Our garden and leisure dealers are asking for a single-seat electric off-road go-kart that children can drive on lawns, gravel and tarmac, with a parent deciding how fast it goes.
We plan to build 2,000 a year and need a design that we can weld, assemble and ship ourselves.

1. It fits riders 1.2 to 1.5 m tall and up to 90 kg, belted in.
2. A person of 90 kg can stand on the floor or on its low outer edges when getting in.
3. If it tips over, the frame keeps the ground off the rider's head.
4. It takes the 4.10-6 tyres that our dealers stock (330 mm across, 6 inch rims). Nothing else comes within 50 mm of the ground.
5. Top speed on level tarmac is between 25 and 36 km/h. An adult can limit it in steps that the child can't undo. It also reverses.
6. A charge lasts half an hour of mixed driving. No circuit exceeds 60 V DC, charging included.
7. It stops from 25 km/h within 6 m on dry tarmac, with at most 200 N from the foot.
8. It turns round in a yard 7 m wide.
9. It is at most 1,550 mm long and 950 mm wide, for garden gates. Packed, it stands at most 750 mm high. The buyer may bolt on the rest with hand tools.
10. It weighs at most 70 kg with batteries, so that two adults can lift it.
11. Hands can't reach moving drive or brake parts from above or from the sides. Mud, rain and a garden hose do no harm.
12. Works cost is at most €700.

We have a general metalwork shop: machining, sawing, presses, tube and sheet work, welding and painting. Regular suppliers cover castings, forgings, plating, heat treatment, plastics, rubber, foam, sewn goods, electrical parts and standard components.

## Design

## What the rider and the ground do to it

The rider presses with 890 N. Kart and rider together come to about 170 kg, or 1,670 N.

- **Stopping:** 25 km/h is 6.94 m/s, so 6 m needs 6.94² / 12 = 4.0 m/s². That is 683 N at the tyres, or 113 N m at their 165 mm radius.
- **Steering:** two hands pulling 111 N each on a 135 mm radius give 30 N m.
- **Landing:** I let one rear wheel take the whole 1,670 N.
- **Getting in:** 890 N stands on the outer edge of a side guard.

## Where €700 decides the layout

| Question | Chosen | Alternative | Why it loses |
|---|---|---|---|
| Drive | one motor, chain, solid rear axle | a motor in each rear wheel | needs a second motor and controller |
| Energy | four 12 V, 12 Ah lead-acid batteries, 15.2 kg | lithium pack, about 5 kg | costs two to three times as much |
| Ride | pneumatic tyres only | sprung wheels | adds arms, pivots and dampers at four corners |
| Brake | one disc on the rear axle | a disc on each front wheel | holds better on grass, but needs two calipers and hoses that flex with the steering |
| Frame | welded steel tube | welded aluminium tube | softens beside its welds to about 115 MPa; the rails see 144 |

The solid axle lets one chain and one disc serve both rear wheels. The price is that the inner tyre slips in corners. The batteries sit over that axle, where their weight helps it to grip.

## A frame that is also a step

Two 25 x 2 mm rails run from the front beam to behind the rear axle, with five tubes across them. With the seat forward, half the rider's weight bends each rail by 445 × 615 × 420 / 1035 = 111 N m. Over 770 mm³ that is 144 MPa. The slotted strips under the seat see up to 147 MPa. S355 steel yields at 355.

Standing on a side guard is harder. Its rear leg sees 890 × 152.5 / 614 = 221 MPa. Either rail, if it gets no help from the other, reaches about 273 MPa at a bolt hole, and with the weight over its middle 890 × 1,035 / 4 / 770 = 299 MPa.

A 22 mm roll hoop leans back 15° behind the seat, with a stay to the rear cross tube. It plugs into sockets, so the kart can be packed without it.

## Speed, pull and what hangs lowest

A 1,000 W motor at 3,000 rpm gives 3.18 N m. Eleven teeth drive 64, a ratio of 5.82, so the tyres run at 32 km/h and pull 3.18 × 5.82 / 0.165 = 112 N. The 8 mm chain lets this ratio fit in one stage: the chain's lowest point is still 80 mm above the ground. A steel skid under it, and another under the disc, take the knocks at 66 mm. Thin steel walls beside the skids are there to keep hands off the chain and the disc.

The axle is 20 mm C45. One wheel landing gives 1,670 N × 102.5 mm = 171 N m at the bearing, or 218 MPa, and about 237 MPa at the keyway just inboard of it. Normalised C45 yields at about 305, but the keyway's notch and fatigue are left out and must be worked out. Tapered ends carry the rear hubs, so there is no shoulder to start a crack under the wheels' load.

## Steering that stops before it jams

The column's arm pushes one tie rod and pulls the other. Two 12 mm pins in the front beam stop the arm at 25° each way. At 30 N m a pin takes 30,000 / 15.5 = 1,940 N, 10 mm above the beam, which is about 114 MPa. The pins stand 11 mm above the arm, because a hard pull on the wheel bends the column's post and lifts the arm.

## One foot, two rear wheels

The pedal's 105 mm arm and 30 mm lever multiply the push by 3.5. Cylinder bores of 12.7 and 32 mm multiply it by 6.35. With pads at 68 mm radius and friction of 0.35, each newton gives 2 × 0.35 × 22.2 × 0.068 = 1.06 N m. The stop therefore needs 107 N, plus about 15 N for the return spring.

## Making 2,000 a year

Thermoforming suits the seat shell and battery lid: an injection tool of that size would be spread over too few karts.

| Pieces | Material | Process | What it asks of the shape |
|---|---|---|---|
| Frame, hoop, bars | S355 tube | saw, bend, notch, MIG weld, powder coat | bends of about two diameters or more |
| Kingpin, axle and caliper brackets, pedal plates, skids | S355 sheet | laser, fold where needed | inside radius of one thickness |
| Guards and their walls, tray, motor plate | S235 sheet | laser, fold where needed | flat patterns that open out |
| Hubs, column, tie rods | S355 bar | turn or saw, thread, zinc plate | bearing seats masked |
| Axle; sprocket | C45 | turn and mill; laser and harden | round-ended keyways; a flat blank |
| Brake disc | 420 stainless | laser, harden, grind | flat faces |
| Rim halves | DC01, 1.5 mm | draw, pierce | open walls, 6 mm radii |
| Floor, steps | aluminium 5052 | punch, emboss | low, separate ribs |
| Seat shell, battery lid | ASA | thermoform, trim, drill | draft, one skin |
| Column blocks | acetal | injection mould | draft along the pull |
| Seat pad, steering wheel | foam | mould | an aluminium core in the wheel |
| Nose cover | coated cloth | cut, sew | one flat pattern |

**Bought:** motor, controller, batteries, charger, switches, fuses, tyres, chain, bearings, rod ends, master cylinder, caliper, accelerator, harness and fasteners.

## From bare frame to crate

1. Weld and coat the frame; screw on the floor and steps.
2. Drop in the rear axle with its sprocket and disc; bolt on its bearings and the caliper.
3. Fit the motor, chain, guards and battery tray.
4. Fit the column, front knuckles and tie rods, then the pedals.
5. Fit the controller, batteries, lid, nose cover and switches.
6. Fit the wheels, seat and steering wheel.
7. Pack the side bar and the hoop with its stay loose. Seven M6 bolts hold them, and two M8 bolts hold the shoulder straps.

## Check against the brief

The changes asked for below aren't in the model that follows yet; 1, 3, 7, 10 and 12 hold up its release.

1. **Rider fit: missed for the tallest.** The seat slides 60 mm, but above about 1.4 m the knees splay beside the wheel. The cockpit must grow by what a 1.5 m rider needs, within the 1,550 − 1,400 = 150 mm left; longer rails bend more. It isn't shown that a 1.2 m rider reaches the pedals, or that the harness and the padded seat, about 330 mm wide at the hips, take a 90 kg one. Both must be tried, and the seat widened if it pinches.
2. **Standing load: to be tested.** Hand sums give at most about 299 MPa in the rails and side guards, but they leave out the rails' twist and the 2 mm floor plate. A cockpit longer by the full 150 mm would raise them to 890 × 1,185 / 4 / 770 = 342 MPa, so close to the yield of 355 that the rails must be sized again with it.
3. **Tipping: missed for the tallest,** whose heads reach an estimated 920 mm, almost level with the 931 mm hoop and well ahead of it. The hoop's strength is to be tested. Sideways is the weak direction: half the weight at the hoop's top gives 835 × 800 / 4 = 167 N m in each leg, or 360 MPa, which is about yield. The hoop must rise and reach forward until a line from its top to the nose clears those heads, on stronger legs and sockets; all these sizes are to be worked out.
4. **Tyres: met,** 4.10-6 on 6 inch rims, 330 mm across. **Clearance: 66 mm empty.** The tyres may sink 16 mm under load; to be tested.
5. **Speed: geared for 32 km/h**, to be tested. A three-position key and a reverse switch are drawn for the rest; the key must come out in every position, which its order doesn't say yet. Firm grass can take 100 of the 112 N, so hills depend on short overloads.
6. **Charge: to be tested.** If 60% of the 576 Wh is usable, an average of 500 W lasts 41 minutes. The charger, to be packed with the kart, isn't in the model's parts list yet; its output must be limited to 14.4 V a battery, or 57.6 V in all, so that charging stays under 60 V.
7. **Braking: about 122 N at the pedal; distance to be tested.** Only the rear wheels brake, so it needs an estimated grip of nearly 0.8. Grass won't give that. There is no second brake. Drums inside the front wheels, pulled evenly by cables, must join the rear disc and work without its hydraulics; the steering arms leave no room for front discs. Four wheels need a grip of only about 683 / 1,670 = 0.41 if each brakes in step with its load. That share, pedal force, cost and mass must then be worked out again.
8. **Turning: to be tested.** With the outer wheel at an estimated 26°, it tracks a circle of 2 × 1,035 / sin 26° = 4.7 m, but the solid axle pushes the kart wider. With the cockpit 150 mm longer, the circle grows to 2 × 1,185 / sin 26° = 5.4 m.
9. **Size: met for gates,** 1,400 x 864 mm against 1,550 x 950. **Packed height: not shown.** Without the hoop the kart is 657 mm high, which leaves 750 − 657 = 93 mm for the crate and the loose tubes; their packing has to be drawn.
10. **Mass: missed.** It comes to about 80 kg. Lithium would recover about 10 kg, but I put cost first. Even with it, 80 − 10 = 70 kg becomes about 72 kg with front drums of an estimated 1 kg each, and the longer cockpit and stronger hoop come on top. Before release the buyer must choose: lithium and more weight taken out, or a higher limit.
11. **Reach: to be tested.** The guards cover the chain and the disc from above, but they end level with the rails' tops, and about 60 mm of the chain and 55 mm of the disc hang lower. So 1 mm walls, welded to the frame on both sides of each skid, reach down to 72 mm: 80 − 72 = 8 mm below the chain and 85 − 72 = 13 mm below the disc. The slits left beside the skids, 13 mm wide at most, face the ground. The chain guard alone would leave gaps of 10 mm and more beside the motor; a wall between the motor and its pinion stands behind them. Between each guard and its wheel 52 mm of axle would turn bare; a cover, open only below, hides all but the last 3 mm. Whether a child's fingers still find a way in has to be tried. The new front drums are closed, but water can weaken them, so they belong in the hose test. Coatings and the rear axle's sealed bearings are there for the wet, and the front wheels' bearings are ordered as 6202-2RS, with seals on both sides. The motor, controller and switches still need a protection rating in their orders; the hose test is still to be done.
12. **Cost: not costed.** Lead-acid batteries, one motor, one brake, no springs and thermoformed plastics serve it; the changes above add to it. Parts and labour must be added up against the €700.

Toe is also coarse to set: it moves by half turns of a rod end. Each tie rod needs a left-hand thread at one end, with a rod end and nut to match.

design.py (build123d, millimetres) builds the pieces and their assembly, and ends with product, the parts list, where each made piece names the folder of its shop programs. Its other words: bodies: what moves as one, the first standing still; joins: how the copies of a body hold; joints: a tree, each at 0 in the pose drawn; stops: copies that meet at the end of a range; loops: pins that close a linkage; couples: gears, screws, belts and cables; rolls: how it runs on the floor; springs: their two ends; cables: drawn only; order: each copy with the way it comes from, and how far; show: about six seconds of the product at work; along: threaded on before the wire is fixed; carries: the load of its use; yearly: how many are made in a year; spec: the ratings, loads, sizes and flows of such a product. Part 1 of 4:

FILE: design.py
"""Children's off-road electric go-kart, 48 V, 1000 W. The front axle is at y = 0, the nose toward -y, the rider's left at +x."""
from dataclasses import dataclass, replace
from functools import cache
from math import acos, asin, atan2, cos, degrees, hypot, pi, radians, sin, sqrt, tan

from build123d import *


X, Y, Z = Vector(1, 0, 0), Vector(0, 1, 0), Vector(0, 0, 1)
SIDES = (1, -1)  # the rider's left, the rider's right
ON, UNDER = (Align.CENTER, Align.CENTER, Align.MIN), (Align.CENTER, Align.CENTER, Align.MAX)
HOLE, PIVOT_HOLE = {6: 6.6, 8: 9, 10: 11}, 8.4  # clearance holes; a close one for the M8 bolts through the pivot sleeves
FORK_PLAY = 0.6  # a pivot sleeve is this much shorter than its fork, for the coats and the bends; the bolt draws the fork shut

# Wheels
TYRE_R, TRACK, GROOVE_W, GROOVE_DEPTH, TREAD_REPEATS = 165, 750, 4.5, 2.5, 10
WHEELBASE = 1035
RIM_R, RIM_LIP_R, RIM_HALF, RIM_T = 76, 89, 44.5, 1.5  # 6 inch rim for a 4.10-6 tyre
RIM_FLAT_R, RIM_CONE, RIM_FILLET, VALVE_R, VALVE_HOLE = 48, 18, 6, 64, 10
HUB_D, SPIGOT_D, HUB_BORE, FRONT_HUB_L, REAR_HUB_L, CARRIER_L, CENTRE_HOLE = 44, 40, 30, 70, 50, 44, 40.3
FLANGE_D, FLANGE_T, RING_T, BOLT_R, WHEEL_BOLTS = 92, 5.5, 3, 35, 4
BEARING_BORE, BEARING_D, BEARING_W = 15, 35, 11  # 6202

# Frame
TUBE, THIN, BEAM_D, BRACE_D, POST_D, BEND_R = 25, 22, 35, 28, 20, 50
FRAME_Z, BEAM_Z, RAIL_X, RAIL_KINK_Y, RAIL_POST_Y = 128, 142, 240, 100, 190
DECK = FRAME_Z + TUBE / 2
FLOOR_TUBE_Y, HOOP_Y, REAR_Y, BEARER_X = (125, 300, 545), 810, 1193, 95
NOSE, BUMPER_CORNER, BUMPER_END_Z, STRUT_X = Vector(100, -168, 251), 195, 287, 62
GUARD_X, GUARD_Y = 405, (255, 610, 775)
SOCKET_WALL, SOCKET_L, SOCKET_BOLT = 1.2, 90, 65

# Nose cover, on a cylinder that slopes up from the bumper: x across, s up the slope
COVER_R, COVER_SLOPE, COVER_LIFT, CLOTH_T, HEM_W = 600, 42, 13, 0.8, 9
NOSE_KNEE, NOSE_TOP, BOW_R, BOW_RISE = (165, 125), (288, 320), 560, 48
OPENING_ROWS = ((40, 17, 50), (77, 20, 53), (125, 27, 50), (188, 46, 40))  # s, height, rise of the outer openings
OPENINGS, OPENING_PITCH, OPENING_FAN = 8, 25, 0.16
STRAP_BORE, STRAP_T, STRAP_W = 29, 2, 25

HOOP_LEAN, HOOP_H, ARCH_R, HOOP_SPLAY, HOOP_KNEE, BAR_H = 15, 820, 106, 4.4, 280, 484
BAR_X, BAR_KNEE, BAR_REAR_X, STAY_FOOT_Z, SLEEVE_D, SLEEVE_BORE, SLEEVE_L = 268, (690, 503), 246, 345, 40, 21, 200

# Floor and steps
TREAD_T, FLOOR_HALF, FLOOR_FRONT, PEDAL_X, NOSE_BOLT_X, STEP_INNER, STEP_LAP = 2, 224, 26, 140, 78, 230, 6
RIB_L, RIB_W, RIB_H, RIB_PITCH = 26, 3, 1.2, 32  # tread pattern of single embossed ribs

# Steering
KING_X, LEAN, CASTER, BRACKET_T, BRACKET_REACH, BRACKET_GAP = 289, 8, 2, 4, 23, 51
BARREL_D, BARREL_L, PIVOT_D, BUSH_D, BUSH_L, BUSH_RIM = 25, 46, 12, 16, 15, 2
STUB_D, SHIELD_D, SHIELD_T = 22, 40, 3
PLATE_T, ARM_Z, ARM_RISE, ARM_BALL = 5, 194, 45, (302, -52)  # the short arms splay outward, so that the inner wheel steers further
COLUMN_RISE, COLUMN_D, COLUMN_FOOT, COLUMN_TOP, NECK_AT, NECK_D, NECK_L = 45, 18, 24, 565, 492, 15, 24.6
FOOT_GAP = 2  # the column floats in its lower bush, so that only the neck locates it
POST_BELOW = 26  # the post meets the pad this far down the column, with its weld clear of the block's threads
DROP_BALL, DROP_HUB_R, DROP_LOBE_R, LOCK, STOP_D = (14, 55), 16, 12, 25, 12
STOP_L = 30  # the stop pins stand well above the drop arm, which rises with the column when the rider pulls on the wheel
BALL_LIFT, ROD_D, ROD_SETBACK, ROD_TAP, ROD_FLATS, ROD_FLAT_L = 9, 14, 22, 26, 12, 16
BOSS_D, BOSS_T, BOSS_BOLT_R, BLOCK_H, BLOCK_BOLT_X, BLOCK_SLEEVE_D = 75, 6, 25, 11, 18, 9
WHEEL_R, GRIP_R, CORE_T, SPOKE_T = 135, 17, 8, 22

# Drive: 3000 rpm through 11:64 teeth gives 32 km/h
AXLE_D, HUB_TAPER, KEY_L, SPROCKET_X, HANGER_T, UNIT_BOLT = 20, 1 / 10, 32, 205, 5, 45
CHAIN_PITCH, ROLLER_D, TEETH, PINION_TEETH, SPROCKET_T = 8, 4.7, 64, 11, 4  # T8F chain
DISC_T, DISC_D = 3.8, 160
MOTOR, MOTOR_D, MOTOR_L, MOTOR_FEET, TENSION = Vector(180, WHEELBASE - 122, 206), 107, 135, ((65, 150), 42), 6
CALIPER_ANGLE, CALIPER_BOLT, PAD_R, PAD_GAP = 40, (98, 24), 68, 0.3
CALIPER_BRACKET_T, HANGER_FOOT = 6, FRAME_Z - TYRE_R - 10  # bracket and hangers reach down past the middle of the rail
CALIPER_X = RAIL_X - TUBE / 2 - CALIPER_BRACKET_T  # the face that the caliper is bolted to

# Guards over the chain and the disc, and the skids under them
HOOD_X, HOOD_Z, HOOD_T, HOOD_FOOT, HOOD_BOLT, AXLE_SLOT = (168, 298), 270, 1, 22, 12, 30
HOOD_ENDS = {1: (-188, 115), -1: (-188, 115)}  # ahead of the axle and behind it: the chain's side, the disc's side
INNER_WALL_X, COVER_GAP = 176, 3  # the inner walls clear the loom's straps; the axle covers end short of the wheels' hubs
SKID_W, SKID_Z, SKID_FLAT = 30, 66, 80

# Pedals
PEDAL, BOX_X, BOX_T, LEVER, PEDAL_TUBE = Vector(186, 48, 192), (94, 212), 4, 30, 20  # the lever and the master cylinder lie outboard of the heel
PEDAL_ARM_X, PEDAL_H, PEDAL_LEAN, PEDAL_HUB_R, THROTTLE_Y, THROTTLE = 160, 105, 20, 16, 95, 22
STROKE, MASTER_FRONT, MASTER_EARS, CLEVIS_L = 18, 73, (114, 159), 24  # 5 of the stroke close the port and the pads; the rest makes pressure
MASTER_L, MASTER_SWITCH, PUSHROD_END, HOSE_D, PISTON_PORT = 120, 181, 103, 8, 17

# Seat
SEAT_FRONT, SEAT_HIP, SEAT_TOP, SEAT_HALF, SEAT_R, SHELL_T = 475, 765, (886, 597), (190, 228), 50, 5.7
PAD_T, LIP_W, LIP_TOP, LIP_R, LIP_H, VINYL_T = 20, 7, 17, 70, 14, 1
STRIP_T, SEAT_BOLT_Y, SEAT_TRAVEL = 3, (615, 705), (-45, 15)
BELT_Y, BELT_X, BELT_W, BELT_T, ANCHOR_T, ANCHOR_SLOT, ANCHOR_TILT = 735, 55, 38, 1.5, 3, 30, 25

# Electrics
CELL, CELL_Y, CELL_GAP, CLAMP_T, CLAMP_BOLT = (151, 98, 95), 1075, 13, 3, 58
TRAY_Z, TRAY_T, TRAY_FOOT, TRAY_BOLT = 183, 2, 77, 87  # the tray bridges the axle on two feet, and so covers it
LID_T, LID_R, LID_ROOM, LID_LAP, LID_DRAFT, LID_SQUEEZE, PILLAR_H, PILLAR_Y = 2, 7, 2, 25, 3, 0.2, 40, 25
CONTROLLER, CONTROLLER_X, CONTROLLER_BOLT, PANEL_T, PANEL_PLAY = (150, 80, 42), -60, 83, 2, 0.5
PANEL_SPOTS, PORT_X, PORT_H, GROMMET_X, GROMMET_D = ((172, 6), (130, -50)), (100, 55, -55, -100), 21, -60, 18
SWITCH_AT, SWITCH_PITCH, SWITCH_T = Vector(-252, 575, 205), 38, 3  # main key and direction switch, by the rider's right hand
STEM, FUSE_STEM = (16, 26), (22, 45)  # diameter and length behind the panel
CLIP_X, CLIP_Y, CLIP_REACH, CLIP_BORE, CLIP_T, LOOM_D = 196, (360, 510), 16, 11, 1, 9


def flip(v, side):
    return Vector(side * v.X, v.Y, v.Z)


def way(a, b):
    return (b - a).normalized()


def between(a, b, share):
    return a + (b - a) * share


def at(point, z, x=None):
    return Plane(point, x_dir=x, z_dir=z).location


def sides(make):
    return [make(side) for side in SIDES]


def noting(part, **facts):
    """The part, with what the shop needs to know of it: a tube's route, a sheet's flat pattern."""
    vars(part).update(facts)
    return part


def rings(*steps):
    """A turned outline from (diameter, length) steps up the Z axis, as (radius, z) corners."""
    z, points = 0, []
    for d, length in steps:
        points += [(d / 2, z), (d / 2, z := z + length)]
    return points


def turned(outline, bore=0, ease=0.5):
    """An outline revolved about Z, with the edges of its two end faces broken."""
    with BuildPart() as piece:
        with BuildSketch(Plane.XZ):
            Polygon((bore / 2, outline[0][1]), *outline, (bore / 2, outline[-1][1]), align=None)
        revolve(axis=Axis.Z)
        if ease:
            ends = piece.faces().filter_by(Plane.XY).sort_by(Axis.Z)
            chamfer(ends[0].edges() + ends[-1].edges(), ease)
    return piece.part


# ---- Tubes


@dataclass
class Tube:
    """A tube along a route through the kart, with notches and holes as (centre, direction, diameter, length).
    Its own origin is the start of the route, with Z along the first leg."""
    d: float
    wall: float
    route: list
    cuts: list
    radius: float | list = BEND_R

    @property
    def plane(self):
        z = way(*self.route[:2])
        x = way(*self.route[1:3]) if len(self.route) > 2 else self.cuts[0][1] if self.cuts else X
        return Plane(self.route[0], x - z * x.dot(z), z)

    def on(self, side):
        return replace(self, route=[flip(p, side) for p in self.route], cuts=[(flip(p, side), flip(v, side), d, l) for p, v, d, l in self.cuts])

    def place(self, side=1):
        return self.on(side).plane.location

    def path(self):
        points = [self.plane.to_local_coords(p) for p in self.route]
        with BuildLine() as line:
            FilletPolyline(points, radius=self.radius) if len(points) > 2 else Line(points)
        return line.wire()


def tube(spec):
    path = spec.path()
    with BuildPart() as piece:
        with BuildSketch():
            Circle(spec.d / 2)
            Circle(spec.d / 2 - spec.wall, mode=Mode.SUBTRACT)
        sweep(path=path)
        for point, direction, d, length in spec.cuts:
            with Locations(spec.plane.location.inverse() * at(point, direction)):
                Cylinder(d / 2, length, mode=Mode.SUBTRACT)
    return noting(piece.part, spec=spec)


def notch(point, direction, d=TUBE, length=60):
    return point, direction, d, length


def hole(point, direction, bolt=6):
    return point, direction, HOLE[bolt], TUBE + 2


def short(route, start=3, end=3):
    """The route with its ends drawn back from the axes that they meet, so that a notch keeps blunt ears."""
    return [route[0] + way(*route[:2]) * start, *route[1:-1], route[-1] - way(*route[-2:]) * end]


def both(half):
    return [*half, *(flip(p, -1) for p in half[::-1] if p.X)]


def sag(x):
    return COVER_R - sqrt(COVER_R**2 - x**2)


SLOPE = Plane((0, NOSE.Y, NOSE.Z), X, Z.rotate(Axis.X, COVER_SLOPE)).offset(sag(NOSE.X))


def on_nose(x, s):
    return SLOPE.from_local_coords((x, s, -sag(x)))


KING, BEAM_WAY = Vector(KING_X, 0, TYRE_R), X.rotate(Axis.Y, -LEAN)
KING_AXIS = Z.rotate(Axis.X, -CASTER).rotate(Axis.Y, -LEAN)
BEAM_MID, BEAM_END = Vector(0, 0, BEAM_Z), KING - BEAM_WAY * BRACKET_REACH
COLUMN = Plane(BEAM_MID, -X, Y.rotate(Axis.X, COLUMN_RISE))  # Z up the column, Y up and forward


def on_beam(x):
    return KING - BEAM_WAY * ((KING_X - x) / BEAM_WAY.X)


# Two pins in the beam stop the flanks of the drop arm at full lock.
FLANK = atan2(*DROP_BALL) - asin((DROP_HUB_R - DROP_LOBE_R) / hypot(*DROP_BALL))
STOP_X = (DROP_HUB_R + STOP_D / 2) / cos(FLANK + radians(LOCK))
BEAM = Tube(BEAM_D, 3, both([BEAM_END, on_beam(KING_X - (TYRE_R - BEAM_Z) / tan(radians(LEAN)))]),
            [(COLUMN.from_local_coords((x, 0, 15)), -COLUMN.z_dir, d, 20) for x, d in ((0, THIN + 0.2), (STOP_X, STOP_D + 0.2), (-STOP_X, STOP_D + 0.2))], 100)


def on_rail(y):
    return Vector(RAIL_X, y, FRAME_Z)


RAIL = Tube(TUBE, 2, [on_beam(RAIL_X), on_rail(RAIL_KINK_Y), on_rail(REAR_Y + 15)], [notch(on_beam(RAIL_X), BEAM_WAY, BEAM_D), hole(on_rail(BELT_Y), X, 8)])
HOOD_BOLTS = {side: [on_rail(WHEELBASE + y + out * (HOOD_T + HOOD_BOLT)) for y, out in zip(ends, (-1, 1))] for side, ends in HOOD_ENDS.items()}
CROSS_TUBE = Tube(TUBE, 2, short(both([on_rail(0)])), [notch(p, Y) for p in both([on_rail(0)])])
FLOOR_TUBE = replace(CROSS_TUBE, cuts=CROSS_TUBE.cuts + [hole(Vector(side * x, 0, FRAME_Z), -Z) for side in SIDES for x in (NOSE_BOLT_X, PEDAL_X)])
BEARER_ENDS = [Vector(BEARER_X, y, FRAME_Z) for y in (HOOP_Y, REAR_Y)]
TRAY_BOLTS = [Vector(BEARER_X, CELL_Y + row * TRAY_BOLT, FRAME_Z) for row in SIDES]
BEARER = Tube(TUBE, 2, short(BEARER_ENDS), [*(notch(p, X) for p in BEARER_ENDS), *(hole(p, -Z) for p in TRAY_BOLTS)])

GUARD_WAY = [on_rail(GUARD_Y[0]), *(Vector(GUARD_X, y, FRAME_Z) for y in GUARD_Y[1:]), on_rail(GUARD_Y[2])]
STEP_BOLTS = [between(*GUARD_WAY[:2], 0.4), between(*GUARD_WAY[:2], 0.85), between(*GUARD_WAY[2:], 0.6)]
SIDE_GUARD = Tube(TUBE, 1.5, short(GUARD_WAY), [notch(GUARD_WAY[0], Y, length=130), notch(GUARD_WAY[3], Y), *(hole(p, -Z) for p in STEP_BOLTS)])

STRUT_ENDS = [Vector(STRUT_X, 0, BEAM_Z), NOSE]
STRUT = Tube(TUBE, 2, short(STRUT_ENDS, 0), [notch(STRUT_ENDS[0], X, BEAM_D), notch(NOSE, X)])
BRACE_ENDS = [on_beam(RAIL_X - 15), between(*STRUT_ENDS, 0.42)]
BRACE = Tube(BRACE_D, 2, short(BRACE_ENDS, 0, 5), [notch(BRACE_ENDS[0], BEAM_WAY, BEAM_D, 150), notch(BRACE_ENDS[1], way(*STRUT_ENDS))])

SIDE_RAIL = [Vector(BUMPER_CORNER, NOSE.Y, NOSE.Z), Vector(RAIL_X, RAIL_POST_Y, BUMPER_END_Z)]
BUMPER = Tube(TUBE, 1.5, short(both([on_rail(RAIL_POST_Y), *SIDE_RAIL[::-1]])), [notch(p, Y) for p in both([on_rail(RAIL_POST_Y)])], [BEND_R, 85, 85, BEND_R])
POST_ENDS = [between(*RAIL.route[:2], 0.45), between(*SIDE_RAIL, 0.45)]
POST = Tube(POST_D, 1.5, POST_ENDS, [notch(POST_ENDS[0], way(*RAIL.route[:2])), notch(POST_ENDS[1], way(*SIDE_RAIL))])

# Each nose tube rises from the bumper to the corner of the cover and turns down to the side rail.
NOSE_WAY, NOSE_FOOT = way(on_nose(*NOSE_KNEE), on_nose(*NOSE_TOP)), between(*SIDE_RAIL, 0.81)
NOSE_TUBE = Tube(THIN, 1.5, [NOSE, on_nose(*NOSE_KNEE), on_nose(*NOSE_TOP) + NOSE_WAY * 152, NOSE_FOOT],
                 [notch(NOSE, X), notch(NOSE, way(*STRUT_ENDS)), notch(NOSE_FOOT, way(*SIDE_RAIL))], [BEND_R, 40])
BOW_TIP = SLOPE.from_local_coords((0, NOSE_TOP[1], BOW_RISE))
BOW = Tube(THIN, 1.5, short(both([on_nose(*NOSE_TOP), BOW_TIP])), [notch(flip(on_nose(*NOSE_TOP), s), flip(NOSE_WAY, s), THIN, 70) for s in SIDES], BOW_R)

HOOP_PLANE = Plane((0, HOOP_Y, FRAME_Z), X, -Y.rotate(Axis.X, -HOOP_LEAN))  # Y up the hoop, Z forward
HOOP_APEX = HOOP_H - ARCH_R + ARCH_R / sin(radians(HOOP_SPLAY))


def on_hoop(h, forward=0):
    return HOOP_PLANE.from_local_coords(((HOOP_APEX - max(h, HOOP_KNEE)) * tan(radians(HOOP_SPLAY)), h, forward))


def socket(root, direction, across, d, bolt):
    """A short tube, notched onto one of diameter d, that takes a 22 mm tube and its cross bolt."""
    return Tube(TUBE, SOCKET_WALL, [root + direction * (3 + TUBE - d), root + direction * SOCKET_L], [notch(root, across, d), hole(root + direction * SOCKET_BOLT, bolt)])


CROWN, STAY_FOOT = HOOP_PLANE.from_local_coords((0, HOOP_H)), Vector(0, REAR_Y, STAY_FOOT_Z)
STAY_WAY, PLUG_IN = way(CROWN, STAY_FOOT), 25
HOOP = Tube(THIN, 1.5, both([on_hoop(PLUG_IN), on_hoop(HOOP_KNEE), on_hoop(HOOP_APEX) - X * on_hoop(HOOP_APEX).X]),
            [hole(flip(on_hoop(h), s), v) for s in SIDES for h, v in ((SOCKET_BOLT, X), (BAR_H, HOOP_PLANE.z_dir))], [BEND_R, ARCH_R, BEND_R])
HOOP_SOCKET = socket(on_hoop(0), HOOP_PLANE.y_dir, X, TUBE, X)
STAY_SOCKET = Tube(TUBE, 1.4, [CROWN + STAY_WAY * 6, CROWN + STAY_WAY * 45], [notch(CROWN + HOOP_PLANE.y_dir * -0.6, X, THIN)])
STAY = Tube(THIN, 1.5, [CROWN + STAY_WAY * 15, STAY_FOOT + STAY_WAY * 16], [hole(STAY_FOOT, X)])
STAY_POST_X = (THIN + TUBE) / 2
STAY_POST = Tube(TUBE, 2, [Vector(STAY_POST_X, REAR_Y, z) for z in (FRAME_Z + 3, STAY_FOOT_Z + 30)], [notch(Vector(STAY_POST_X, REAR_Y, FRAME_Z), X), hole(STAY_FOOT + X * STAY_POST_X, X)])

# Both side bars are one tube, which passes behind the seat and is bolted to the hoop.
NOSE_LEG = way(NOSE_FOOT, NOSE_TUBE.route[2])
BAR_ROOT, BAR_BEND, BAR_BACK = NOSE_FOOT + NOSE_LEG * ((BAR_X - NOSE_FOOT.X) / NOSE_LEG.X), Vector(BAR_X, *BAR_KNEE), on_hoop(BAR_H, -THIN)
BAR_WAY, BAR_CORNER = way(BAR_ROOT, BAR_BEND), Vector(BAR_REAR_X, BAR_BACK.Y, BAR_BACK.Z)
BAR_BOLT = BAR_WAY.cross(NOSE_LEG).normalized()
BAR_SOCKET = socket(BAR_ROOT, BAR_WAY, NOSE_LEG, THIN, BAR_BOLT)
BELT_TOP, BELT_UP = Vector(BELT_X, BAR_BACK.Y, BAR_BACK.Z), Z.rotate(Axis.X, -ANCHOR_TILT)
SIDE_BAR = Tube(THIN, 1.5, both([BAR_ROOT + BAR_WAY * (PLUG_IN + 10), BAR_BEND, BAR_CORNER]),
                [hole(flip(p, s), flip(v, s), bolt) for s in SIDES for p, v, bolt in ((BAR_ROOT + BAR_WAY * SOCKET_BOLT, BAR_BOLT, 6), (BAR_BACK, HOOP_PLANE.z_dir, 6), (BELT_TOP, -BELT_UP, 8))])

PAD_UNDER = COLUMN.from_local_coords((0, -BLOCK_H - BOSS_T, NECK_AT - POST_BELOW))
COLUMN_POST_ENDS = [Vector(0, FLOOR_TUBE_Y[1], FRAME_Z), PAD_UNDER]
COLUMN_POST = Tube(TUBE, 2, short(COLUMN_POST_ENDS, end=-TUBE), [notch(COLUMN_POST_ENDS[0], X)])


def make_front_beam():
    return tube(BEAM)


def make_rail(side):
    return tube(replace(RAIL, cuts=RAIL.cuts + [hole(p, -Z) for p in HOOD_BOLTS[side]]).on(side))

def make_cross_tube():
    return tube(CROSS_TUBE)


def make_floor_tube():
    return tube(FLOOR_TUBE)


def make_bearer():
    return tube(BEARER)


def make_side_guard():
    return tube(SIDE_GUARD)


def make_nose_strut():
    return tube(STRUT)


def make_brace(side):
    return tube(BRACE.on(side))


def make_bumper():
    return tube(BUMPER)


def make_post(side):
    return tube(POST.on(side))


def make_nose_tube(side):
    return tube(NOSE_TUBE.on(side))


def make_dash_bow():
    return tube(BOW)


def make_hoop_socket():
    return tube(HOOP_SOCKET)


def make_bar_socket():
    return tube(BAR_SOCKET)


def make_stay_socket():
    return tube(STAY_SOCKET)


def make_stay_post():
    return tube(STAY_POST)


def make_roll_hoop():
    return tube(HOOP)


def make_stay():
    return tube(STAY)


def make_side_bar():
    return tube(SIDE_BAR)


def make_column_post():
    blank = tube(COLUMN_POST)
    with BuildPart() as piece:
        add(blank)
        split(bisect_by=Plane(COLUMN_POST.place().inverse() * at(PAD_UNDER, COLUMN.y_dir)), keep=Keep.BOTTOM)
    return noting(piece.part, spec=COLUMN_POST)


def make_sleeve():
    return turned(rings((SLEEVE_D, SLEEVE_L)), SLEEVE_BORE, ease=0)


# ---- Sheet metal


def allowance(angle, t):
    return radians(abs(angle)) * (t + 0.38 * t)

def reach(height, t):
    """How far past the start of a right-angle bend a point lies in the flat that stands this high over the base's outside."""
    return allowance(90, t) + height - 2 * t


def sheet(flat, t, *bends):
    """A flat pattern on z = 0, folded to an inside radius of one thickness at each (start of the bend, outward direction, angle)."""
    with BuildPart() as piece:
        extrude(flat.sketch, t, dir=Z)
        for start, out, angle in bends:
            root, zone = Plane(start, z_dir=out), allowance(angle, t)
            hinge = Axis(root.origin + Z * (2 * t if angle > 0 else -t), out.cross(Z) * angle)
            leg = split(piece.part, root.offset(zone), mode=Mode.PRIVATE).translate(out * -zone)
            split(bisect_by=root, keep=Keep.BOTTOM)
            revolve(leg.faces().sort_by(Axis(start, out))[0], hinge, abs(angle))
            add(leg.rotate(hinge, abs(angle)))
    return noting(piece.part, flat=flat.sketch, thickness=t, bends=bends)


def holes(d, *spots):
    with Locations(*spots):
        Circle(d / 2, mode=Mode.SUBTRACT)


def bolt_circle():
    Circle(CENTRE_HOLE / 2, mode=Mode.SUBTRACT)
    with PolarLocations(BOLT_R, WHEEL_BOLTS, 45):
        Circle(HOLE[8] / 2, mode=Mode.SUBTRACT)


def make_kingpin_bracket():
    start = BRACKET_GAP / 2 - BRACKET_T
    eye = start + reach(BRACKET_REACH, BRACKET_T)
    with BuildSketch() as flat:
        Rectangle(2 * eye + 36, 42)
        fillet(flat.vertices(), 18)
        holes(PIVOT_HOLE, (eye, 0), (-eye, 0))
    return sheet(flat, BRACKET_T, *((X * side * start, X * side, 90) for side in SIDES))


def make_steering_arm(side):
    """Level under the rod end, then sloping down to the stub axle."""
    rise, drop = radians(ARM_RISE), ARM_Z + PLATE_T / 2 - TYRE_R
    corner = 1.5 * PLATE_T * tan(rise / 2)
    start = -ARM_BALL[1] - drop / tan(rise) - corner
    knee = start + allowance(ARM_RISE, PLATE_T)
    root = knee + drop / sin(rise) - corner - STUB_D / 2
    with BuildSketch() as flat:
        Polygon([(side * x, y) for x, y in ((-13, 0), (13, 0), (13, knee + 2), (27, root - 8), (27, root), (1, root), (-13, knee + 2))][::side], align=None)
        Circle(13)
        holes(8.2, (0, 0))
    return sheet(flat, PLATE_T, (Y * start, Y, -ARM_RISE))


def make_dust_shield():
    with BuildSketch() as flat:
        Circle(SHIELD_D / 2)
        holes(STUB_D + 0.3, (0, 0))
    return sheet(flat, SHIELD_T)


def make_drop_arm():
    x, y = DROP_BALL
    with BuildSketch() as flat:
        Circle(DROP_HUB_R)
        with Locations((x, y), (-x, y)):
            Circle(DROP_LOBE_R)
        Polygon([(side * (cx + r * cos(FLANK)), cy - r * sin(FLANK)) for side, cx, cy, r in
                 ((1, 0, 0, DROP_HUB_R), (1, x, y, DROP_LOBE_R), (-1, x, y, DROP_LOBE_R), (-1, 0, 0, DROP_HUB_R))], align=None)
        with Locations((0, y)):
            Rectangle(2 * x, 2 * DROP_LOBE_R)
        holes(8.2, (x, y), (-x, y))
        holes(COLUMN_D + 0.3, (0, 0))
    return sheet(flat, PLATE_T)


BOSS_BOLTS = PolarLocations(BOSS_BOLT_R, 3, 30).locations


def make_wheel_boss():
    with BuildSketch() as flat:
        Circle(BOSS_D / 2)
        holes(COLUMN_D + 0.3, (0, 0))
        holes(6, *BOSS_BOLTS)  # tapped M6
    return sheet(flat, BOSS_T)


def make_column_pad():
    with BuildSketch() as flat:
        with Locations((0, 16)):
            RectangleRounded(2 * BLOCK_BOLT_X + 18, POST_BELOW + 40, 6, align=(Align.CENTER, Align.MAX))
        holes(6, (BLOCK_BOLT_X, 0), (-BLOCK_BOLT_X, 0))  # tapped M6
    return sheet(flat, BOSS_T)


def spokes():
    with BuildSketch() as outline:
        Polygon(both([Vector(p) for p in ((22, 1 - WHEEL_R), (30, -58), (66, 2), (WHEEL_R, 12), (WHEEL_R - 8, 50), (55, 39), (30, 49))]), align=None)
    return outline.sketch


def make_wheel_core():
    outline = spokes()
    with BuildSketch() as flat:
        Circle(WHEEL_R + 8)
        Circle(WHEEL_R - 9, mode=Mode.SUBTRACT)
        offset(outline, -6, kind=Kind.INTERSECTION, mode=Mode.ADD)
        holes(HOLE[6], *BOSS_BOLTS)
    return sheet(flat, CORE_T)


def make_hub_flange(t=FLANGE_T):
    """Welded against its hub's shoulder, then faced, so that rim, sprocket and disc run true."""
    with BuildSketch() as flat:
        Circle(FLANGE_D / 2)
        bolt_circle()
    return sheet(flat, t)


def make_clamp_ring():
    # It backs the outer rim half against the tyre's pressure
    return make_hub_flange(RING_T)


def pitch_radius(teeth):
    return CHAIN_PITCH / 2 / sin(pi / teeth)


def toothed(teeth):
    with BuildSketch() as gap:
        Circle(ROLLER_D / 2 + 0.1)
        Polygon((-1, -2.2), (3, -4), (3, 4), (-1, 2.2), align=None)
    with BuildSketch() as wheel:
        Circle(pitch_radius(teeth) + 2)
        with PolarLocations(pitch_radius(teeth), teeth):
            add(gap.sketch, mode=Mode.SUBTRACT)
    return wheel.sketch


def make_sprocket():
    wheel = toothed(TEETH)
    with BuildSketch() as flat:
        add(wheel)
        bolt_circle()
    return sheet(flat, SPROCKET_T)


def make_brake_disc():
    with BuildSketch() as flat:
        Circle(DISC_D / 2)
        bolt_circle()
        holes(7, *PolarLocations(DISC_D / 2 - 13, 12).locations)
    return sheet(flat, DISC_T)


CALIPER_HOLES = [Vector(CALIPER_BOLT[0], side * CALIPER_BOLT[1]).rotate(Axis.Z, CALIPER_ANGLE) for side in SIDES]


def make_axle_hanger():
    """Open at the top for the axle."""
    with BuildSketch() as flat:
        Polygon((-65, HANGER_FOOT), (65, HANGER_FOOT), (65, 34), (-65, 34), align=None)
        fillet(flat.vertices(), 8)
        with Locations((0, 30)):
            SlotCenterToCenter(60, AXLE_D + 6, 90, mode=Mode.SUBTRACT)
        holes(HOLE[10], (UNIT_BOLT, 0), (-UNIT_BOLT, 0))
    return sheet(flat, HANGER_T)


def make_caliper_bracket():
    """Welded to the inside of the right rail, so that it takes the braking force close to the disc's plane."""
    with BuildSketch() as flat:
        Polygon((40, HANGER_FOOT), (110, HANGER_FOOT), (110, 55), (68, 98), (40, 98), align=None)
        fillet(flat.vertices(), 8)
        holes(HOLE[8], *CALIPER_HOLES)
    return sheet(flat, CALIPER_BRACKET_T)


def make_hood(side):
    """A guard with a roof, four walls and two feet on the rail. Drawn upside down: X runs to the rider's right and Y backward from the axle."""
    t, (front, rear), depth = HOOD_T, HOOD_ENDS[side], HOOD_Z - DECK
    half, foot = (HOOD_X[1] - HOOD_X[0]) / 2 - 2 * t, reach(depth - 2 * t, t)
    with BuildSketch() as flat:
        with Locations((0, (front + rear) / 2)):
            RectangleRounded(2 * (half - t), rear - front + 2 * (foot + reach(HOOD_FOOT, t)), 5)
            RectangleRounded(2 * (half + reach(depth, t)), rear - front - 2 * t, 5)
        holes(HOLE[6], *((side * (sum(HOOD_X) / 2 - RAIL_X), y + out * (foot + reach(HOOD_BOLT, t))) for y, out in ((front, -1), (rear, 1))))
        with GridLocations(2 * (half + reach(HOOD_Z - TYRE_R, t) + depth / 2), 0, 2, 1):
            SlotCenterToCenter(depth, AXLE_SLOT, mode=Mode.SUBTRACT)
        if side > 0:  # the arch that the motor's end stands in
            with Locations((half + reach(HOOD_Z - MOTOR.Z - MOTOR_D / 2 - 2.5, t), MOTOR.Y - WHEELBASE - TENSION)):
                RectangleRounded(2 * depth, MOTOR_D + 4 * TENSION + 8, MOTOR_D / 2, align=(Align.MIN, Align.CENTER), mode=Mode.SUBTRACT)
    ends = [(Y * front, -Y), (Y * rear, Y)]
    return sheet(flat, t, *((start + out * foot, out, -90) for start, out in ends), *((start, out, 90) for start, out in ends), (X * half, X, 90), (X * -half, -X, 90))


def make_chain_guard():
    return make_hood(1)


def make_disc_guard():
    return make_hood(-1)


WALL_FOOT = SKID_Z + 6 - TYRE_R  # the walls beside a skid end just above its underside


def make_rail_wall(side):
    """Welded to the inside of a rail, and open at the top for the axle. On the right, the caliper bracket fills the missing corner."""
    corner = [(111, 95)] if side > 0 else [(111, -49), (38, -49), (38, 95)]
    with BuildSketch() as flat:
        Polygon((-184, -53), (-40, WALL_FOOT), (40, WALL_FOOT), (111, -58), *corner, (-184, 95), align=None)
        with Locations((0, 60)):
            SlotCenterToCenter(120, AXLE_D + 6, 90, mode=Mode.SUBTRACT)
    return sheet(flat, HOOD_T)


def make_inner_wall(side):
    """Between the cross tubes, inboard of the chain or the disc. The right one has a notch for the brake hose."""
    with BuildSketch() as flat:
        Polygon((-214, -46), (-40, WALL_FOOT), (40, WALL_FOOT), (147, -46), (147, -25), (-214, -25), align=None)
        holes(TUBE + 0.2, *((y - WHEELBASE, FRAME_Z - TYRE_R) for y in (HOOP_Y, REAR_Y)))
        if side < 0:
            with Locations((102, -25)):
                Rectangle(16, 32, mode=Mode.SUBTRACT)
    return sheet(flat, HOOD_T)


def make_motor_wall():
    """Between the motor and its pinion, behind the chain guard's arch; open at the top for the shaft."""
    with BuildSketch() as flat:
        Polygon((-63, 0), (75, 0), (75, 118), (-63, 118), align=None)
        with Locations((0, MOTOR.Z - DECK - PLATE_T + 60)):
            SlotCenterToCenter(120, 14 + 2 * TENSION, 90, mode=Mode.SUBTRACT)
    return sheet(flat, HOOD_T)


def make_axle_cover():
    """A channel, open below, that is welded to a guard's outer wall round the axle's slot."""
    half = AXLE_SLOT / 2
    with BuildSketch() as flat:
        Rectangle(TAPER_START - COVER_GAP - HOOD_X[1], 2 * (half + reach(37, HOOD_T)))
    return sheet(flat, HOOD_T, *((Y * side * half, Y * side, 90) for side in SIDES))


def make_skid():
    """Level under the axle, then rising to the cross tubes ahead and behind."""
    t, bends, tips = PLATE_T, [], []
    for out, y in ((-1, HOOP_Y), (1, REAR_Y)):
        run, rise = abs(y - WHEELBASE) - SKID_FLAT / 2, FRAME_Z - SKID_Z - 2 * t
        angle = degrees(atan2(rise, run) + asin(1.5 * t / hypot(run, rise)))
        bends.append((Y * out * SKID_FLAT / 2, Y * out, angle))
        tips.append(SKID_FLAT / 2 + allowance(angle, t) + sqrt(run**2 + rise**2 - (1.5 * t) ** 2) - TUBE / 2)
    with BuildSketch() as flat:
        with Locations((0, (tips[1] - tips[0]) / 2)):
            Rectangle(SKID_W, sum(tips))
    return sheet(flat, t, *bends)


MOTOR_BOLTS = [(x, side * MOTOR_FEET[1]) for x in MOTOR_FEET[0] for side in SIDES]
CONTROLLER_BOLTS = [(CONTROLLER_X + side * CONTROLLER_BOLT, 0) for side in SIDES]


def make_motor_plate():
    with BuildSketch() as flat:
        Polygon([(x, side * y) for side in SIDES for x, y in ((-160, 25), (10, 25), (45, 62), (184, 62))[::side]][::-1], align=None)
        fillet(flat.vertices(), 10)
        with Locations(MOTOR_BOLTS):
            SlotCenterToCenter(2 * TENSION, HOLE[6], 90, mode=Mode.SUBTRACT)
        holes(HOLE[6], *CONTROLLER_BOLTS)
    return sheet(flat, PLATE_T)


SEAT_RAIL_W, SEAT_RAIL_T = 32, 6


def make_seat_rail():
    with BuildSketch() as flat:
        RectangleRounded(SEAT_RAIL_W, HOOP_Y - FLOOR_TUBE_Y[2] + 16, 4)
        with Locations([(0, y + (sum(SEAT_TRAVEL) - HOOP_Y - FLOOR_TUBE_Y[2]) / 2) for y in SEAT_BOLT_Y]):
            SlotOverall(8 + SEAT_TRAVEL[1] - SEAT_TRAVEL[0], HOLE[8], 90, mode=Mode.SUBTRACT)
    return sheet(flat, SEAT_RAIL_T)


def make_seat_strip():
    """Under the pad, it spreads the bolts' pull over the shell, and its square holes keep them from turning."""
    pitch = SEAT_BOLT_Y[1] - SEAT_BOLT_Y[0]
    with BuildSketch() as flat:
        RectangleRounded(24, pitch + 24, 6)
        with GridLocations(0, pitch, 1, 2):
            RectangleRounded(8.6, 8.6, 0.8, mode=Mode.SUBTRACT)
    return sheet(flat, STRIP_T)


PACK = Vector(CELL[0] + CELL_GAP / 2, CELL[1])  # half the width and half the length of the four batteries


def make_battery_tray():
    wall = reach(32, TRAY_T)
    with BuildSketch() as flat:
        RectangleRounded(2 * (PACK.X + wall), 2 * PACK.Y - 8, 4)
        RectangleRounded(2 * PACK.X - 8, 2 * (PACK.Y + wall), 4)
        holes(HOLE[6], (0, CLAMP_BOLT), (0, -CLAMP_BOLT))
        holes(13, *GridLocations(2 * BEARER_X, 2 * TRAY_BOLT, 2, 2).locations)  # the feet's bolts go in here
        with GridLocations(PACK.X, TRAY_FOOT, 2, 2):
            RectangleRounded(110, 44, 10, mode=Mode.SUBTRACT)  # drains
    return sheet(flat, TRAY_T, *((v * side * d, v * side, 90) for v, d in ((X, PACK.X), (Y, PACK.Y)) for side in SIDES))


def make_tray_foot():
    """Its web stands ahead of the axle or behind it, and closes the tunnel under the tray."""
    flange = 2 * (TRAY_BOLT - TRAY_FOOT)
    with BuildSketch() as flat:
        with Locations((0, -flange)):
            RectangleRounded(2 * PACK.X, flange + reach(TRAY_Z - DECK, TRAY_T), 3, align=(Align.CENTER, Align.MIN))
        holes(HOLE[6], *((side * BEARER_X, -flange / 2) for side in SIDES))
    return sheet(flat, TRAY_T, (Vector(), Y, 90))


def make_battery_clamp():
    with BuildSketch() as flat:
        RectangleRounded(80, 2 * CLAMP_BOLT + 24, 6)
        holes(HOLE[6], (0, CLAMP_BOLT), (0, -CLAMP_BOLT))
        holes(6, (0, PILLAR_Y), (0, -PILLAR_Y))  # tapped M6
    return sheet(flat, CLAMP_T)


def make_switch_panel():
    """Behind the dash bow, with an ear above it for the speed key, which is the adult's."""
    with BuildSketch() as flat:
        Polygon((95, -68), (180, -76), (205, -50), (190, 24), (154, 24), (142, -8), (95, -2), align=None)
        fillet(flat.vertices(), 10)
        holes(STEM[0] + PANEL_PLAY, *PANEL_SPOTS)
    return sheet(flat, PANEL_T)


def make_switch_bracket():
    """Drawn upside down, X outward. Its leg is welded to the inside of the right rail, behind the last floor tube."""
    t, half = SWITCH_T, SWITCH_PITCH
    start = RAIL_X - TUBE / 2 + SWITCH_AT.X + t
    knee, foot = (start - reach(SWITCH_AT.Z - z, t) for z in (DECK + 20, FRAME_Z - 5))
    clear = FLOOR_TUBE_Y[2] + TUBE - SWITCH_AT.Y
    with BuildSketch() as flat:
        Polygon((20, -half), (20, half), (foot, half), (foot, clear), (knee - 15, clear), (knee, -half), align=None)
        fillet(flat.vertices().group_by(Axis.X)[-1], 15)
        holes(STEM[0] + PANEL_PLAY, (0, SWITCH_PITCH / 2), (0, -SWITCH_PITCH / 2))
    return sheet(flat, t, (X * start, -X, 90))


BOX_FLOOR, BOX_FRONT, MASTER_EAR_H = DECK + TREAD_T, -26, 24


def make_pedal_box():
    """A heel plate with two cheeks for the pedal's bolt, the outer one long enough for the master cylinder, and a front wall that stops the pedal."""
    t, height, ears = BOX_T, PEDAL.Z - BOX_FLOOR, [y - STROKE / 2 for y in MASTER_EARS]
    inner, outer, front, rear = BOX_X[0] + 2 * t - PEDAL.X, BOX_X[1] - 2 * t - PEDAL.X, BOX_FRONT + 2 * t, FLOOR_TUBE_Y[1] - PEDAL.Y + 14
    top, wall, bolt, end = reach(height + 15, t), front - reach(height - LEVER + 8, t), PEDAL_X - PEDAL.X, ears[1] + 16
    with BuildSketch() as flat:
        Polygon((inner + 3, wall), (outer - 3, wall), (outer - 3, front + 1), (outer + top, front + 1), (outer + top, end), (outer, end), (bolt + 18, rear), (bolt - 18, rear),
                (inner, end), (inner, 16), (inner - top, 16), (inner - top, front + 1), (inner + 3, front + 1), align=None)
        fillet(flat.vertices().filter_by(lambda v: not inner - 1 < v.X < outer + 1 or v.Y > end + 1), 14)
        holes(PIVOT_HOLE, (inner - reach(height, t), 0), (outer + reach(height, t), 0))
        holes(HOLE[6], *((outer + reach(height - LEVER + MASTER_EAR_H, t), y) for y in ears), *((bolt, y - PEDAL.Y) for y in FLOOR_TUBE_Y[:2]))
    return sheet(flat, t, (Y * front, -Y, 90), (X * inner, -X, 90), (X * outer, X, 90))


def make_pedal_arm():
    with BuildSketch() as flat:
        with Locations((PEDAL_H / 2, 0)):
            SlotCenterToCenter(PEDAL_H, 2 * PEDAL_HUB_R)
        holes(PEDAL_TUBE + 0.3, (0, 0), (PEDAL_H, 0))
    return sheet(flat, PLATE_T)


LEVER_SWING = degrees(atan2(STROKE / 2, LEVER))  # to each side of plumb

def make_brake_lever():
    """X backward, Y up. Its toe rests on the box's front wall; the clevis bolt rides in the slot."""
    toe = BOX_FRONT + BOX_T
    with BuildSketch() as flat:
        Polygon((toe, -LEVER - 8), (-4, -LEVER - 11), (2, -LEVER + 9), (13, -8), (-15, 4), (toe, -LEVER + 4), align=None)
        fillet(flat.vertices().filter_by(lambda v: v.Y < -LEVER), 3)
        Circle(PEDAL_HUB_R)
        holes(PEDAL_TUBE + 0.3, (0, 0))
        with PolarLocations(LEVER + 0.7, 1, -90 - LEVER_SWING):
            SlotCenterToCenter(2.5, 6.2, mode=Mode.SUBTRACT)
    return sheet(flat, PLATE_T)


def tread_plate(flat, bare=()):
    """Embosses ribs, crossing by turns, wherever the plate is clear of edges, holes and bare rectangles (x0, y0, x1, y1)."""
    face, room = flat.sketch.face(), RIB_L / 2 + 5.5
    grid = [(Vector(i, j) * RIB_PITCH, 45 * (-1) ** (i + j)) for i in range(-14, 15) for j in range(25)]
    ribs = [(p, a) for p, a in grid if face.is_inside(p) and min(w.distance_to(p) for w in face.wires()) > room
            and not any(x0 - room < p.X < x1 + room and y0 - room < p.Y < y1 + room for x0, y0, x1, y1 in bare)]
    with BuildPart() as rib:
        with BuildSketch():
            Rectangle(RIB_L + 2 * RIB_H, RIB_W + 2 * RIB_H)
        extrude(amount=RIB_H, taper=45)
    with BuildPart() as piece:
        extrude(flat.sketch, TREAD_T, dir=Z)
        for z, mode in ((TREAD_T, Mode.ADD), (0, Mode.SUBTRACT)):
            with Locations([Location((p.X, p.Y, z), angle) for p, angle in ribs]):
                add(rib.part, mode=mode)
    return noting(piece.part, flat=flat.sketch, ribs=ribs)


FLOOR_BOLTS = [(side * x, y) for side in SIDES for x, y in ((NOSE_BOLT_X, FLOOR_TUBE_Y[0]), *((CLIP_X, y) for y in CLIP_Y), *((PEDAL_X, y) for y in FLOOR_TUBE_Y))]
FLOOR_REAR, POST_SLOT = FLOOR_TUBE_Y[2] + 12, 28
FLOOR_GAPS = [(0, FLOOR_FRONT, POST_SLOT, FLOOR_TUBE_Y[1] + 22), *((side * BEARER_X, FLOOR_REAR, SEAT_RAIL_W + 4, FLOOR_TUBE_Y[2] - 10) for side in SIDES)]  # x, from y, width, to y


def make_floor():
    with BuildSketch() as flat:
        with Locations((0, (FLOOR_FRONT + FLOOR_REAR) / 2)):
            Rectangle(2 * FLOOR_HALF, FLOOR_REAR - FLOOR_FRONT)
        for x, y0, width, y1 in FLOOR_GAPS:
            with Locations((x, y0)):
                Rectangle(width, 2 * abs(y1 - y0), mode=Mode.SUBTRACT)
        holes(HOLE[6], *FLOOR_BOLTS)
    return tread_plate(flat, [(BOX_X[0], FLOOR_FRONT, BOX_X[1], FLOOR_TUBE_Y[1] + 15), (-PEDAL_X - 30, THROTTLE_Y - 25, -PEDAL_X + 30, FLOOR_TUBE_Y[1] + 15)])


def make_step(side):
    edge, (y0, y1, y2) = GUARD_X + STEP_LAP, GUARD_Y
    corners = [(STEP_INNER, y0 + 10), (RAIL_X + 17, y0 + 10), (edge, y1 - 10), (edge, y2 + 10), (STEP_INNER, y2 + 10)]
    with BuildSketch() as flat:
        Polygon([(side * x, y) for x, y in corners][::side], align=None)
        fillet(flat.vertices().filter_by(lambda v: abs(v.X) > GUARD_X), BEND_R + STEP_LAP)
        holes(HOLE[6], *((side * p.X, p.Y) for p in STEP_BOLTS))
    return tread_plate(flat)


def rim_section():
    """The face of a rim half toward the tyre, from the centre hole to the lip, as (radius, z)."""
    return [(CENTRE_HOLE / 2, 0), (RIM_FLAT_R, 0), (RIM_R, RIM_CONE), (RIM_R, RIM_HALF), (RIM_LIP_R, RIM_HALF)]


def make_inner_rim_half():
    with BuildPart() as piece:
        with BuildSketch(Plane.XZ):
            with BuildLine():
                FilletPolyline(rim_section(), radius=RIM_FILLET)
                offset(amount=RIM_T, side=Side.LEFT, kind=Kind.INTERSECTION)
            make_face()
        revolve(axis=Axis.Z)
        with PolarLocations(BOLT_R, WHEEL_BOLTS, 45):
            Hole(HOLE[8] / 2)
    return piece.part


def make_rim_half():
    """The outer half, which alone has a hole for the valve."""
    blank = make_inner_rim_half()
    with BuildPart() as piece:
        add(blank)
        with Locations((VALVE_R, 0)):
            Hole(VALVE_HOLE / 2)
    return piece.part


# ---- Turned pieces

RUN, END_PLAY, END_CHAMFER = 0.04, 0.3, 1.2  # RUN is taken off a shaft that slides in
SET_SCREW_AT, CARRIER_IN = 9, 28  # a carrier's inner end lies this far in from the face of its flange
STUB_START, SEAT_END = 4, 2  # the stub begins this far from the kingpin; seats end this far inside their hubs
STUB_TIP, AXLE_TIP, TIP_RUN_OUT = (12, 22), (12, 24), 3  # M12; the threads run on under the washers, so that the nuts can draw up
STUB_SHOULDER = TRACK / 2 - FRONT_HUB_L / 2 - KING_X
STUB_STEPS = ((STUB_D, STUB_SHOULDER - STUB_START), (BEARING_BORE - 0.02, FRONT_HUB_L - SEAT_END), STUB_TIP)
# The nuts draw the rear hubs onto tapers, so the axle has no step under the wheels' load.
TAPER_START, TAPER_L = TRACK / 2 - REAR_HUB_L / 2, REAR_HUB_L - 2 * SEAT_END
AXLE_HALF = TAPER_START + TAPER_L + AXLE_TIP[1]
KEYS = [(side * x, d, w, depth) for x, d, w, depth in ((TRACK / 2, AXLE_D - HUB_TAPER * REAR_HUB_L / 2, 5, 3), (SPROCKET_X - SPROCKET_T / 2 - CARRIER_IN + CARRIER_L / 2, AXLE_D, 6, 3.5))
        for side in SIDES]  # DIN 6885 keyways
COLUMN_STEPS = ((PIVOT_D - RUN, BUSH_L + BUSH_RIM + FOOT_GAP), (COLUMN_D, NECK_AT - NECK_L / 2 - COLUMN_FOOT), (NECK_D, NECK_L), (COLUMN_D, COLUMN_TOP - NECK_AT - NECK_L / 2))
KINGPIN_SLEEVE_L, PEDAL_PIVOT_L = BRACKET_GAP - FORK_PLAY, BOX_X[1] - BOX_X[0] - 2 * BOX_T - FORK_PLAY
PEDAL_SLEEVE_L = PEDAL_PIVOT_L - 2 * (BUSH_RIM + END_PLAY)
FOOT_BAR_L, FOOT_BAR_WALL, FOOT_SOCKET_L, SPACER_BORE, BEARING_SEAT = 95, 2, 22, 16, BEARING_D - 0.02


def make_barrel():
    return turned(rings((BARREL_D, BARREL_L)), BUSH_D)


def make_column_socket():
    return turned(rings((THIN, FOOT_SOCKET_L)), BUSH_D)

def make_pedal_sleeve():
    return turned(rings((PEDAL_TUBE, PEDAL_SLEEVE_L)), BUSH_D)


def make_pivot_sleeve(length):
    """The bolt clamps this sleeve between two cheeks, and the bushes turn on it with end play."""
    return turned(rings((PIVOT_D, length)), PIVOT_HOLE, ease=0)


def make_foot_bar():
    return turned(rings((PEDAL_TUBE, FOOT_BAR_L)), PEDAL_TUBE - 2 * FOOT_BAR_WALL, ease=0)


def make_stop_pin():
    return turned(rings((STOP_D, STOP_L)), ease=0)


def make_bearing_spacer():
    return turned(rings((20, FRONT_HUB_L - 2 * BEARING_W)), SPACER_BORE)


STUB_TILT = X.get_angle(KING_AXIS) - 90


def make_stub_axle():
    blank = turned(rings(*STUB_STEPS), ease=0)
    with BuildPart() as piece:
        add(blank)
        chamfer(piece.edges().sort_by(Axis.Z)[-1], END_CHAMFER)
        with Locations(Pos(0, 0, -STUB_START) * Rot(0, 90 + STUB_TILT, 0)):
            Cylinder(BARREL_D / 2, 40, mode=Mode.SUBTRACT)
    return piece.part


def make_column():
    return turned(rings(*COLUMN_STEPS))


OUTER_BALL = Vector(*ARM_BALL, ARM_Z + PLATE_T + BALL_LIFT)
INNER_BALL = COLUMN.from_local_coords((-DROP_BALL[0], DROP_BALL[1], COLUMN_FOOT + 1 + PLATE_T + BALL_LIFT))
ROD_WAY, ROD_L = way(INNER_BALL, OUTER_BALL), round((OUTER_BALL - INNER_BALL).length - 2 * ROD_SETBACK)
ROD_GAP = ((OUTER_BALL - INNER_BALL).length - ROD_L) / 2


def make_tie_rod():
    # Both threads are right-handed, so toe is set by half turns of a rod end
    with BuildPart() as piece:
        Cylinder(ROD_D / 2, ROD_L, align=ON)
        for end in piece.faces().filter_by(Plane.XY):
            with Locations(end):
                Hole(4, ROD_TAP)  # tapped M8
                Hole(3.4, ROD_TAP + 5)
        with Locations((0, 0, ROD_L / 2)), GridLocations(ROD_FLATS + ROD_D, 0, 2, 1):
            Box(ROD_D, ROD_D, ROD_FLAT_L, mode=Mode.SUBTRACT)  # spanner flats
    return piece.part


def hub_steps(length, face):
    """A hub from its inner end: the shank up to the shoulder behind its flange, then the spigot that centres what is bolted on."""
    return (HUB_D, face - FLANGE_T), (SPIGOT_D, length - face + FLANGE_T)


FRONT_HUB, REAR_HUB, CARRIER = hub_steps(FRONT_HUB_L, FRONT_HUB_L / 2 - RIM_T), hub_steps(REAR_HUB_L, REAR_HUB_L / 2 - RIM_T), hub_steps(CARRIER_L, CARRIER_IN)


def make_front_hub():
    blank = turned(rings(*FRONT_HUB), HUB_BORE, ease=0)
    with BuildPart() as piece:
        add(blank)
        with Locations(at((0, 0, 0), -Z), Pos(0, 0, FRONT_HUB_L)):
            Hole(BEARING_SEAT / 2, BEARING_W)  # seat of a 6202 bearing
        ends = piece.faces().filter_by(Plane.XY).sort_by(Axis.Z)
        chamfer(ends[0].edges() + ends[-1].edges(), 0.5)
    return piece.part


def keyway_top(bore, w, depth):
    return bore / 2 - depth + w + 0.3


def keyed_hub(steps, taper, *key):
    length = sum(step[1] for step in steps)
    with BuildPart() as piece:
        with BuildSketch(Plane.XZ):
            Polygon((AXLE_D / 2, 0), *rings(*steps), ((AXLE_D - taper * length) / 2, length), align=None)
        revolve(axis=Axis.Z)
        ends = piece.faces().filter_by(Plane.XY).sort_by(Axis.Z)
        chamfer(ends[0].edges() + ends[-1].edges(), 0.5)
        Box(keyway_top(*key), key[1], length, align=(Align.MIN, Align.CENTER, Align.MIN), mode=Mode.SUBTRACT)
    return piece.part


def make_rear_hub():
    return keyed_hub(REAR_HUB, HUB_TAPER, *KEYS[0][1:])


def make_carrier():
    hub = keyed_hub(CARRIER, 0, *KEYS[2][1:])
    with BuildPart() as piece:
        add(hub)
        with Locations(at((0, 0, SET_SCREW_AT), Y)):
            Cylinder(3, HUB_D / 2, align=ON, mode=Mode.SUBTRACT)  # tapped M6
    return piece.part


def make_rear_axle():
    end = [*rings(AXLE_TIP), ((AXLE_D - HUB_TAPER * TAPER_L) / 2, AXLE_TIP[1]), (AXLE_D / 2, AXLE_TIP[1] + TAPER_L)]
    blank = turned(end + [(r, 2 * AXLE_HALF - z) for r, z in end[::-1]], ease=END_CHAMFER)
    with BuildPart() as piece:
        add(blank)
        for x, d, w, depth in KEYS:
            with BuildSketch(Plane((d / 2 - depth, 0, AXLE_HALF + x), Z, X)):
                SlotOverall(KEY_L, w)
            extrude(amount=w, mode=Mode.SUBTRACT)
    return piece.part


# ---- Moulded, formed and sewn pieces


def block_room():
    with BuildPart() as room:
        with BuildSketch():
            RectangleRounded(2 * BLOCK_BOLT_X + 16, NECK_L - 2 * END_PLAY, 5)
        extrude(amount=BLOCK_H + 1, taper=1)
    return room.part


def make_column_block():
    """Half of the upper bearing; it lies in the column's neck and so holds the column along its axis."""
    room = block_room()
    with BuildPart() as piece:
        with BuildSketch(Plane.XZ):
            Circle(BLOCK_H)
        extrude(amount=NECK_L, both=True)
        Box(4 * BLOCK_BOLT_X, 2 * NECK_L, 6)
        add(room, mode=Mode.INTERSECT)
        with Locations((BLOCK_BOLT_X, 0), (-BLOCK_BOLT_X, 0)):
            Cone(7, 6.8, BLOCK_H, align=ON)
            Cone(BLOCK_SLEEVE_D / 2 + 0.15, BLOCK_SLEEVE_D / 2 + 0.3, BLOCK_H, align=ON, mode=Mode.SUBTRACT)
        Cylinder(NECK_D / 2 + 0.25, NECK_L, rotation=(90, 0, 0), mode=Mode.SUBTRACT)
    return piece.part
